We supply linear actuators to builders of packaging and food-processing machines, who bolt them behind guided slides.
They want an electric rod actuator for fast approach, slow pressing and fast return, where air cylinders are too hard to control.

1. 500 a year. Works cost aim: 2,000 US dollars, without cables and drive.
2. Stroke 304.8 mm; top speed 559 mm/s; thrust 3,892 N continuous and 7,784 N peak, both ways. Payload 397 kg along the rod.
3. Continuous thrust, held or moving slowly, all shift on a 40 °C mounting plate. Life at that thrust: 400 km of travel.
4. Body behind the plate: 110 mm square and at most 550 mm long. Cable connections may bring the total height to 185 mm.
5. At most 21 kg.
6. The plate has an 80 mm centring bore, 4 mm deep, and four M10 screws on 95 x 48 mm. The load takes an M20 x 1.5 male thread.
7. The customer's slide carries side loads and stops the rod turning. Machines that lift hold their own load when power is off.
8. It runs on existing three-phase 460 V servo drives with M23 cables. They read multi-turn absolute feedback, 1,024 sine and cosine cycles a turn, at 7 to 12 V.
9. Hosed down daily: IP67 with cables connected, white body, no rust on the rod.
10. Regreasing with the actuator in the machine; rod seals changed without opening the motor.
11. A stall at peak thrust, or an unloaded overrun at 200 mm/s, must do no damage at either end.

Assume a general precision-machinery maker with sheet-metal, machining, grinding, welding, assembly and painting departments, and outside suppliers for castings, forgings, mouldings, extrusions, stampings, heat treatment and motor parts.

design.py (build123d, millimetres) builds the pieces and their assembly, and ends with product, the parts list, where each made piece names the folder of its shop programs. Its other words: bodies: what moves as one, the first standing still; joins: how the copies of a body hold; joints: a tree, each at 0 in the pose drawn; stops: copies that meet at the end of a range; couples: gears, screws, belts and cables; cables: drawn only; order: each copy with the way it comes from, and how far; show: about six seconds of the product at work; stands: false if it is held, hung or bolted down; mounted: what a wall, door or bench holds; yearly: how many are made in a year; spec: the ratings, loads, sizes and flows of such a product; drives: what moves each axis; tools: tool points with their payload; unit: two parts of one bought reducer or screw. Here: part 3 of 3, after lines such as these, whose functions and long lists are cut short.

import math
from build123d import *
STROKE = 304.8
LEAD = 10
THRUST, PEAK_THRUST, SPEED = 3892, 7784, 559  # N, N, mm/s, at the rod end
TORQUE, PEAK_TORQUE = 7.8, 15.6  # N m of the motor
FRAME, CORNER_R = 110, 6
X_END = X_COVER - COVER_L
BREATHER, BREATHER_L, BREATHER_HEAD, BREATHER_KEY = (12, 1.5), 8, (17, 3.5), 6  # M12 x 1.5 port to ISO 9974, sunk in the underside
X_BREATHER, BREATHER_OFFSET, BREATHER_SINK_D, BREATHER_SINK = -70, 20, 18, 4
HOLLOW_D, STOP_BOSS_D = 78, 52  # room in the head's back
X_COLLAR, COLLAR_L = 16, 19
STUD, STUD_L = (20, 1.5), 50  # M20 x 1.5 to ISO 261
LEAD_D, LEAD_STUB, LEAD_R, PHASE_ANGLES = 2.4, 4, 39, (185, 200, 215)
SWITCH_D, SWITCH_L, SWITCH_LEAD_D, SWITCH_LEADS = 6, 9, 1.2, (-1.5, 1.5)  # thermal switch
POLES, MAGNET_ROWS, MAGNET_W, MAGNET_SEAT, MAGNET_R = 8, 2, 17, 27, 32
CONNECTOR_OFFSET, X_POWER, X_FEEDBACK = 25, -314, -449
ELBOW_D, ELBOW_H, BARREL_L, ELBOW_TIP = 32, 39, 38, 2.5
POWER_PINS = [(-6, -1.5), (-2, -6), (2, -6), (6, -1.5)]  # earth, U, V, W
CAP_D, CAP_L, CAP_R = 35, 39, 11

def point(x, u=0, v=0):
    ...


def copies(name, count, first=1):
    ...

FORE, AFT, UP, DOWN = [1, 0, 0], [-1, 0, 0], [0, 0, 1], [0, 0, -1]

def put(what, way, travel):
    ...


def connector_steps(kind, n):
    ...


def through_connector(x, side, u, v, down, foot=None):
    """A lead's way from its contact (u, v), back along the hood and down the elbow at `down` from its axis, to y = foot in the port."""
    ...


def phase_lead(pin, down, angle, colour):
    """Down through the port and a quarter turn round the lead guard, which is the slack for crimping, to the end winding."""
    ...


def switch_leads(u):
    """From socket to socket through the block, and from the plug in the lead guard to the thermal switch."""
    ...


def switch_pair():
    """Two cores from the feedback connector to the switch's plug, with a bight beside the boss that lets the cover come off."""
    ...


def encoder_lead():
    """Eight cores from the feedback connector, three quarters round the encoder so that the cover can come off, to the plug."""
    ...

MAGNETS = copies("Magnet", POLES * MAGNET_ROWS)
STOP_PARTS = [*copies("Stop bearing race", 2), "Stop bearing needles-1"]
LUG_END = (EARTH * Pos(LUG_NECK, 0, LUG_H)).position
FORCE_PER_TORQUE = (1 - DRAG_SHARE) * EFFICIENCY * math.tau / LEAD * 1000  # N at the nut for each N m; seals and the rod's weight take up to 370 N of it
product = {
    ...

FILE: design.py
    "couples": [{"follows": "rotor", "drive": "stroke", "ratio": -360 / LEAD, "between": ["Ball screw-1", "Ball nut-1"], "unit": True}],
    "drives": [{"joint": "stroke", "by": ["Stator core-1", "Rotor tube-1"], "rated": math.floor(TORQUE * FORCE_PER_TORQUE), "peak": math.floor(PEAK_TORQUE * FORCE_PER_TORQUE),
                "speed": SPEED, "brake": False}],  # without power a load runs it back, so a machine that lifts with it has a holding device of its own
    "tools": [{"on": "Rod end-1", "at": point(X_COLLAR + COLLAR_L + STUD_L), "payload_kg": round(THRUST / 9.81)}],  # the continuous thrust as a weight; outside guides take side loads
    # Supply, all from a 460 V class servo drive in its own cabinet, which has the fuses and whose two-channel safe torque off is the emergency stop:
    #   motor rail, 3 x 460 V, 6.8 A continuous and 13.6 A peak: power connector (30 A), three 1.5 mm2 leads behind the lead guard, stator winding, in star;
    #   protective earth: power connector, 1.5 mm2 green and yellow lead, ring terminal on its own screw in the housing's port;
    #   encoder rail, 7 to 12 V, 80 mA, with sine, cosine and data pairs: feedback connector, eight-core lead, keyed plug, encoder;
    #   thermal switch, 24 V, 10 mA, to the drive's trip input: feedback connector, two-core lead, a plug and socket at each face of the block, rear end winding.
    # The bare joint faces, clamped by tie rods and cover screws, carry the earth to head, block and cover.
    # There is no brake, fan or limit switch, and no lead moves.
    "cables": [
        *[phase_lead(*lead) for lead in zip(POWER_PINS[1:], (3, 0, -3), PHASE_ANGLES, ("brown plastic", "black plastic", "blue plastic"))],
        {"d": LEAD_D, "finish": "#8ab82a plastic", "through": through_connector(X_POWER, -1, *POWER_PINS[0], LUG_END.X - X_POWER, LUG_END.Y)},
        encoder_lead(),
        switch_pair(),
        *[lead for u in SWITCH_LEADS for lead in switch_leads(u)],
    ],
    "order": [
        {"put": ["Bearing block-1"]},
        put("Dowel-3", AFT, 60),
        *[put([f"Thrust bearing {part}-{n}" for part in ("outer ring", "inner ring", "balls")], FORE, 120) for n in (2, 1)],
        put("Bearing spring-1", FORE, 90), put("Bearing ring-1", FORE, 90),
        put("Switch socket-2", FORE, 20), put("Switch socket-1", AFT, 60),
        {"group": "rotor", "steps": [
            {"put": ["Rotor hub-1"]},
            put("Rotor tube-1", FORE, 30),
            *[put(name, [0, round(math.cos(math.tau * n / POLES), 4), round(math.sin(math.tau * n / POLES), 4)], 20) for n, name in enumerate(MAGNETS)],
            put([f"Front bearing {part}-1" for part in ("outer ring", "inner ring", "balls")], FORE, 20),
        ]},
        put("@rotor", FORE, 120),
        {"group": "rod end", "steps": [{"put": ["Rod end-1"]}, put("Passage plug-1", AFT, 15), put("Tube O-ring-1", AFT, 30), put("Grease O-ring-1", AFT, 12)]},
        {"group": "screw", "steps": [
            {"put": ["Ball screw-1", "Ball nut-1"]},
            put("Nut coupling-1", FORE, 400), put("Key screw-1", UP, 15),
            put(STOP_PARTS, AFT, 75), put("Rear bumper-1", AFT, 70), put("Key-1", [0, 1, 0], 15),
            put("Tip guide-1", FORE, 25), put("Circlip-1", FORE, 10),
            put("Grease tube-1", FORE, 340), put("Thrust tube-1", FORE, 350),
            put("@rod end", FORE, 35),  # then the grease way is pumped full until grease shows at the nut
        ]},
        put("@screw", FORE, 300),  # a puller on the screw's thread, standing on the hub's end, draws the taper home with 35 kN before the nut goes on
        put("Clamp washer-1", AFT, 40), put("Lock nut-1", AFT, 40),
        put("Joint O-ring-2", FORE, 450), put(copies("Tie rod", 4), FORE, 30),
        {"group": "carrier", "steps": [{"put": ["Bearing carrier-1"]}, put("Wave spring-1", AFT, 35)]},
        {"group": "guard", "steps": [{"put": ["Lead guard-1"]}, put("Switch plug-2", AFT, 20)]},
        {"group": "motor", "steps": [
            {"put": ["Housing-1"]},
            put("Dowel-1", FORE, 15), put("Dowel-2", AFT, 15), put("Breather-1", DOWN, 20),
            put("@carrier", AFT, 190),
            put(["Stator core-1", "Stator winding-1", "Thermal switch-1"], AFT, 170),
            # The power side is wired and tested with the housing open; then the guard shuts the leads in
            put("Earth terminal-1", UP, 20), put("Earth washer-1", UP, 20), put("Earth screw-1", UP, 25),
            *connector_steps("Power", 1),
            put("@guard", AFT, 60),
        ]},
        # A fitting sleeve, pushed over the rod into the rotor's bore, runs in the carrier's lip and holds the magnets off the iron; the switch's plug mates as the joint closes
        put("@motor", FORE, 450),
        {"group": "head", "steps": [{"put": ["Front head-1"]}, put("Front bumper-1", AFT, 30), put("Strike ring-1", AFT, 20), put("Joint O-ring-1", AFT, 15)]},
        put("@head", FORE, 140),
        put(copies("Tie nut", 4), FORE, 45),
        put("Rod bush-1", FORE, 120), put("Pilot O-ring-1", FORE, 100),
        {"group": "pilot", "steps": [{"put": ["Pilot ring-1"]}, put("Scraper-1", FORE, 10), put("Rod seal-1", AFT, 15)]},
        put("@pilot", FORE, 100),
        put(copies("Pilot screw", 3), FORE, 30),
        put("Grease fitting-1", UP, 15),
        {"group": "encoder", "steps": [{"put": ["Encoder-1", "Encoder shaft-1"]}, put("Encoder spring-1", FORE, 10), put(copies("Spring screw", 2), FORE, 15)]},
        put("@encoder", AFT, 25),
        put(copies("Spring screw", 2, first=3), AFT, 35), put("Encoder screw-1", AFT, 25), put("Encoder plug-1", DOWN, 20), put("Switch plug-1", AFT, 60),
        {"group": "cover", "steps": [{"put": ["Rear cover-1"]}, put("Joint O-ring-3", FORE, 10)]},
        put("@cover", AFT, 80),
        put(copies("Cover screw", 4), AFT, 90),
        *connector_steps("Feedback", 2),  # its leads are drawn up through the port as the cover goes on, and crimped to their contacts here
        put(copies("Cap", 2), FORE, 35),
        put("Rating plate-1", UP, 10), put("Caution label-1", [0, -1, 0], 10),
    ],
    "show": [
        {"move": {"stroke": STROKE}, "seconds": 1.5}, {"move": {"stroke": 0}, "seconds": 1.2},
        {"move": {"stroke": 240}, "seconds": 0.8}, {"move": {"stroke": STROKE}, "seconds": 1.5, "steady": True}, {"move": {"stroke": 0}, "seconds": 1},
    ],
    "stands": False,
    "mounted": ["Front head-1"],

    "spec": {
        "size": [X_COLLAR + COLLAR_L + STUD_L - X_END, FRAME, FRAME + ELBOW_H + CAP_D / 2],
        "grams": 16500,
        "volts": 460, "watts": 2700, "ip": 67,  # at the shaft; sealed once the cables are mated
        "mates": [["Rod end-1", "M20x1.5"]],
        # From the rod's room to the breather's membrane, which evens out what heat and the rod's mean position leave; the rod seal holds each stroke's suction
        "flows": [{"of": "air", "bar": 0.25, "in": point(X_BREATHER, 0, -HOLLOW_D / 2), "out": [X_BREATHER, BREATHER_OFFSET, BREATHER_SINK + BREATHER_L / 2], "bore": 6}],
        "loads": [{"on": "Rod end-1", "newtons": PEAK_THRUST, "way": way, "at": point(X_COLLAR + COLLAR_L)} for way in (AFT, FORE)],
    },
}
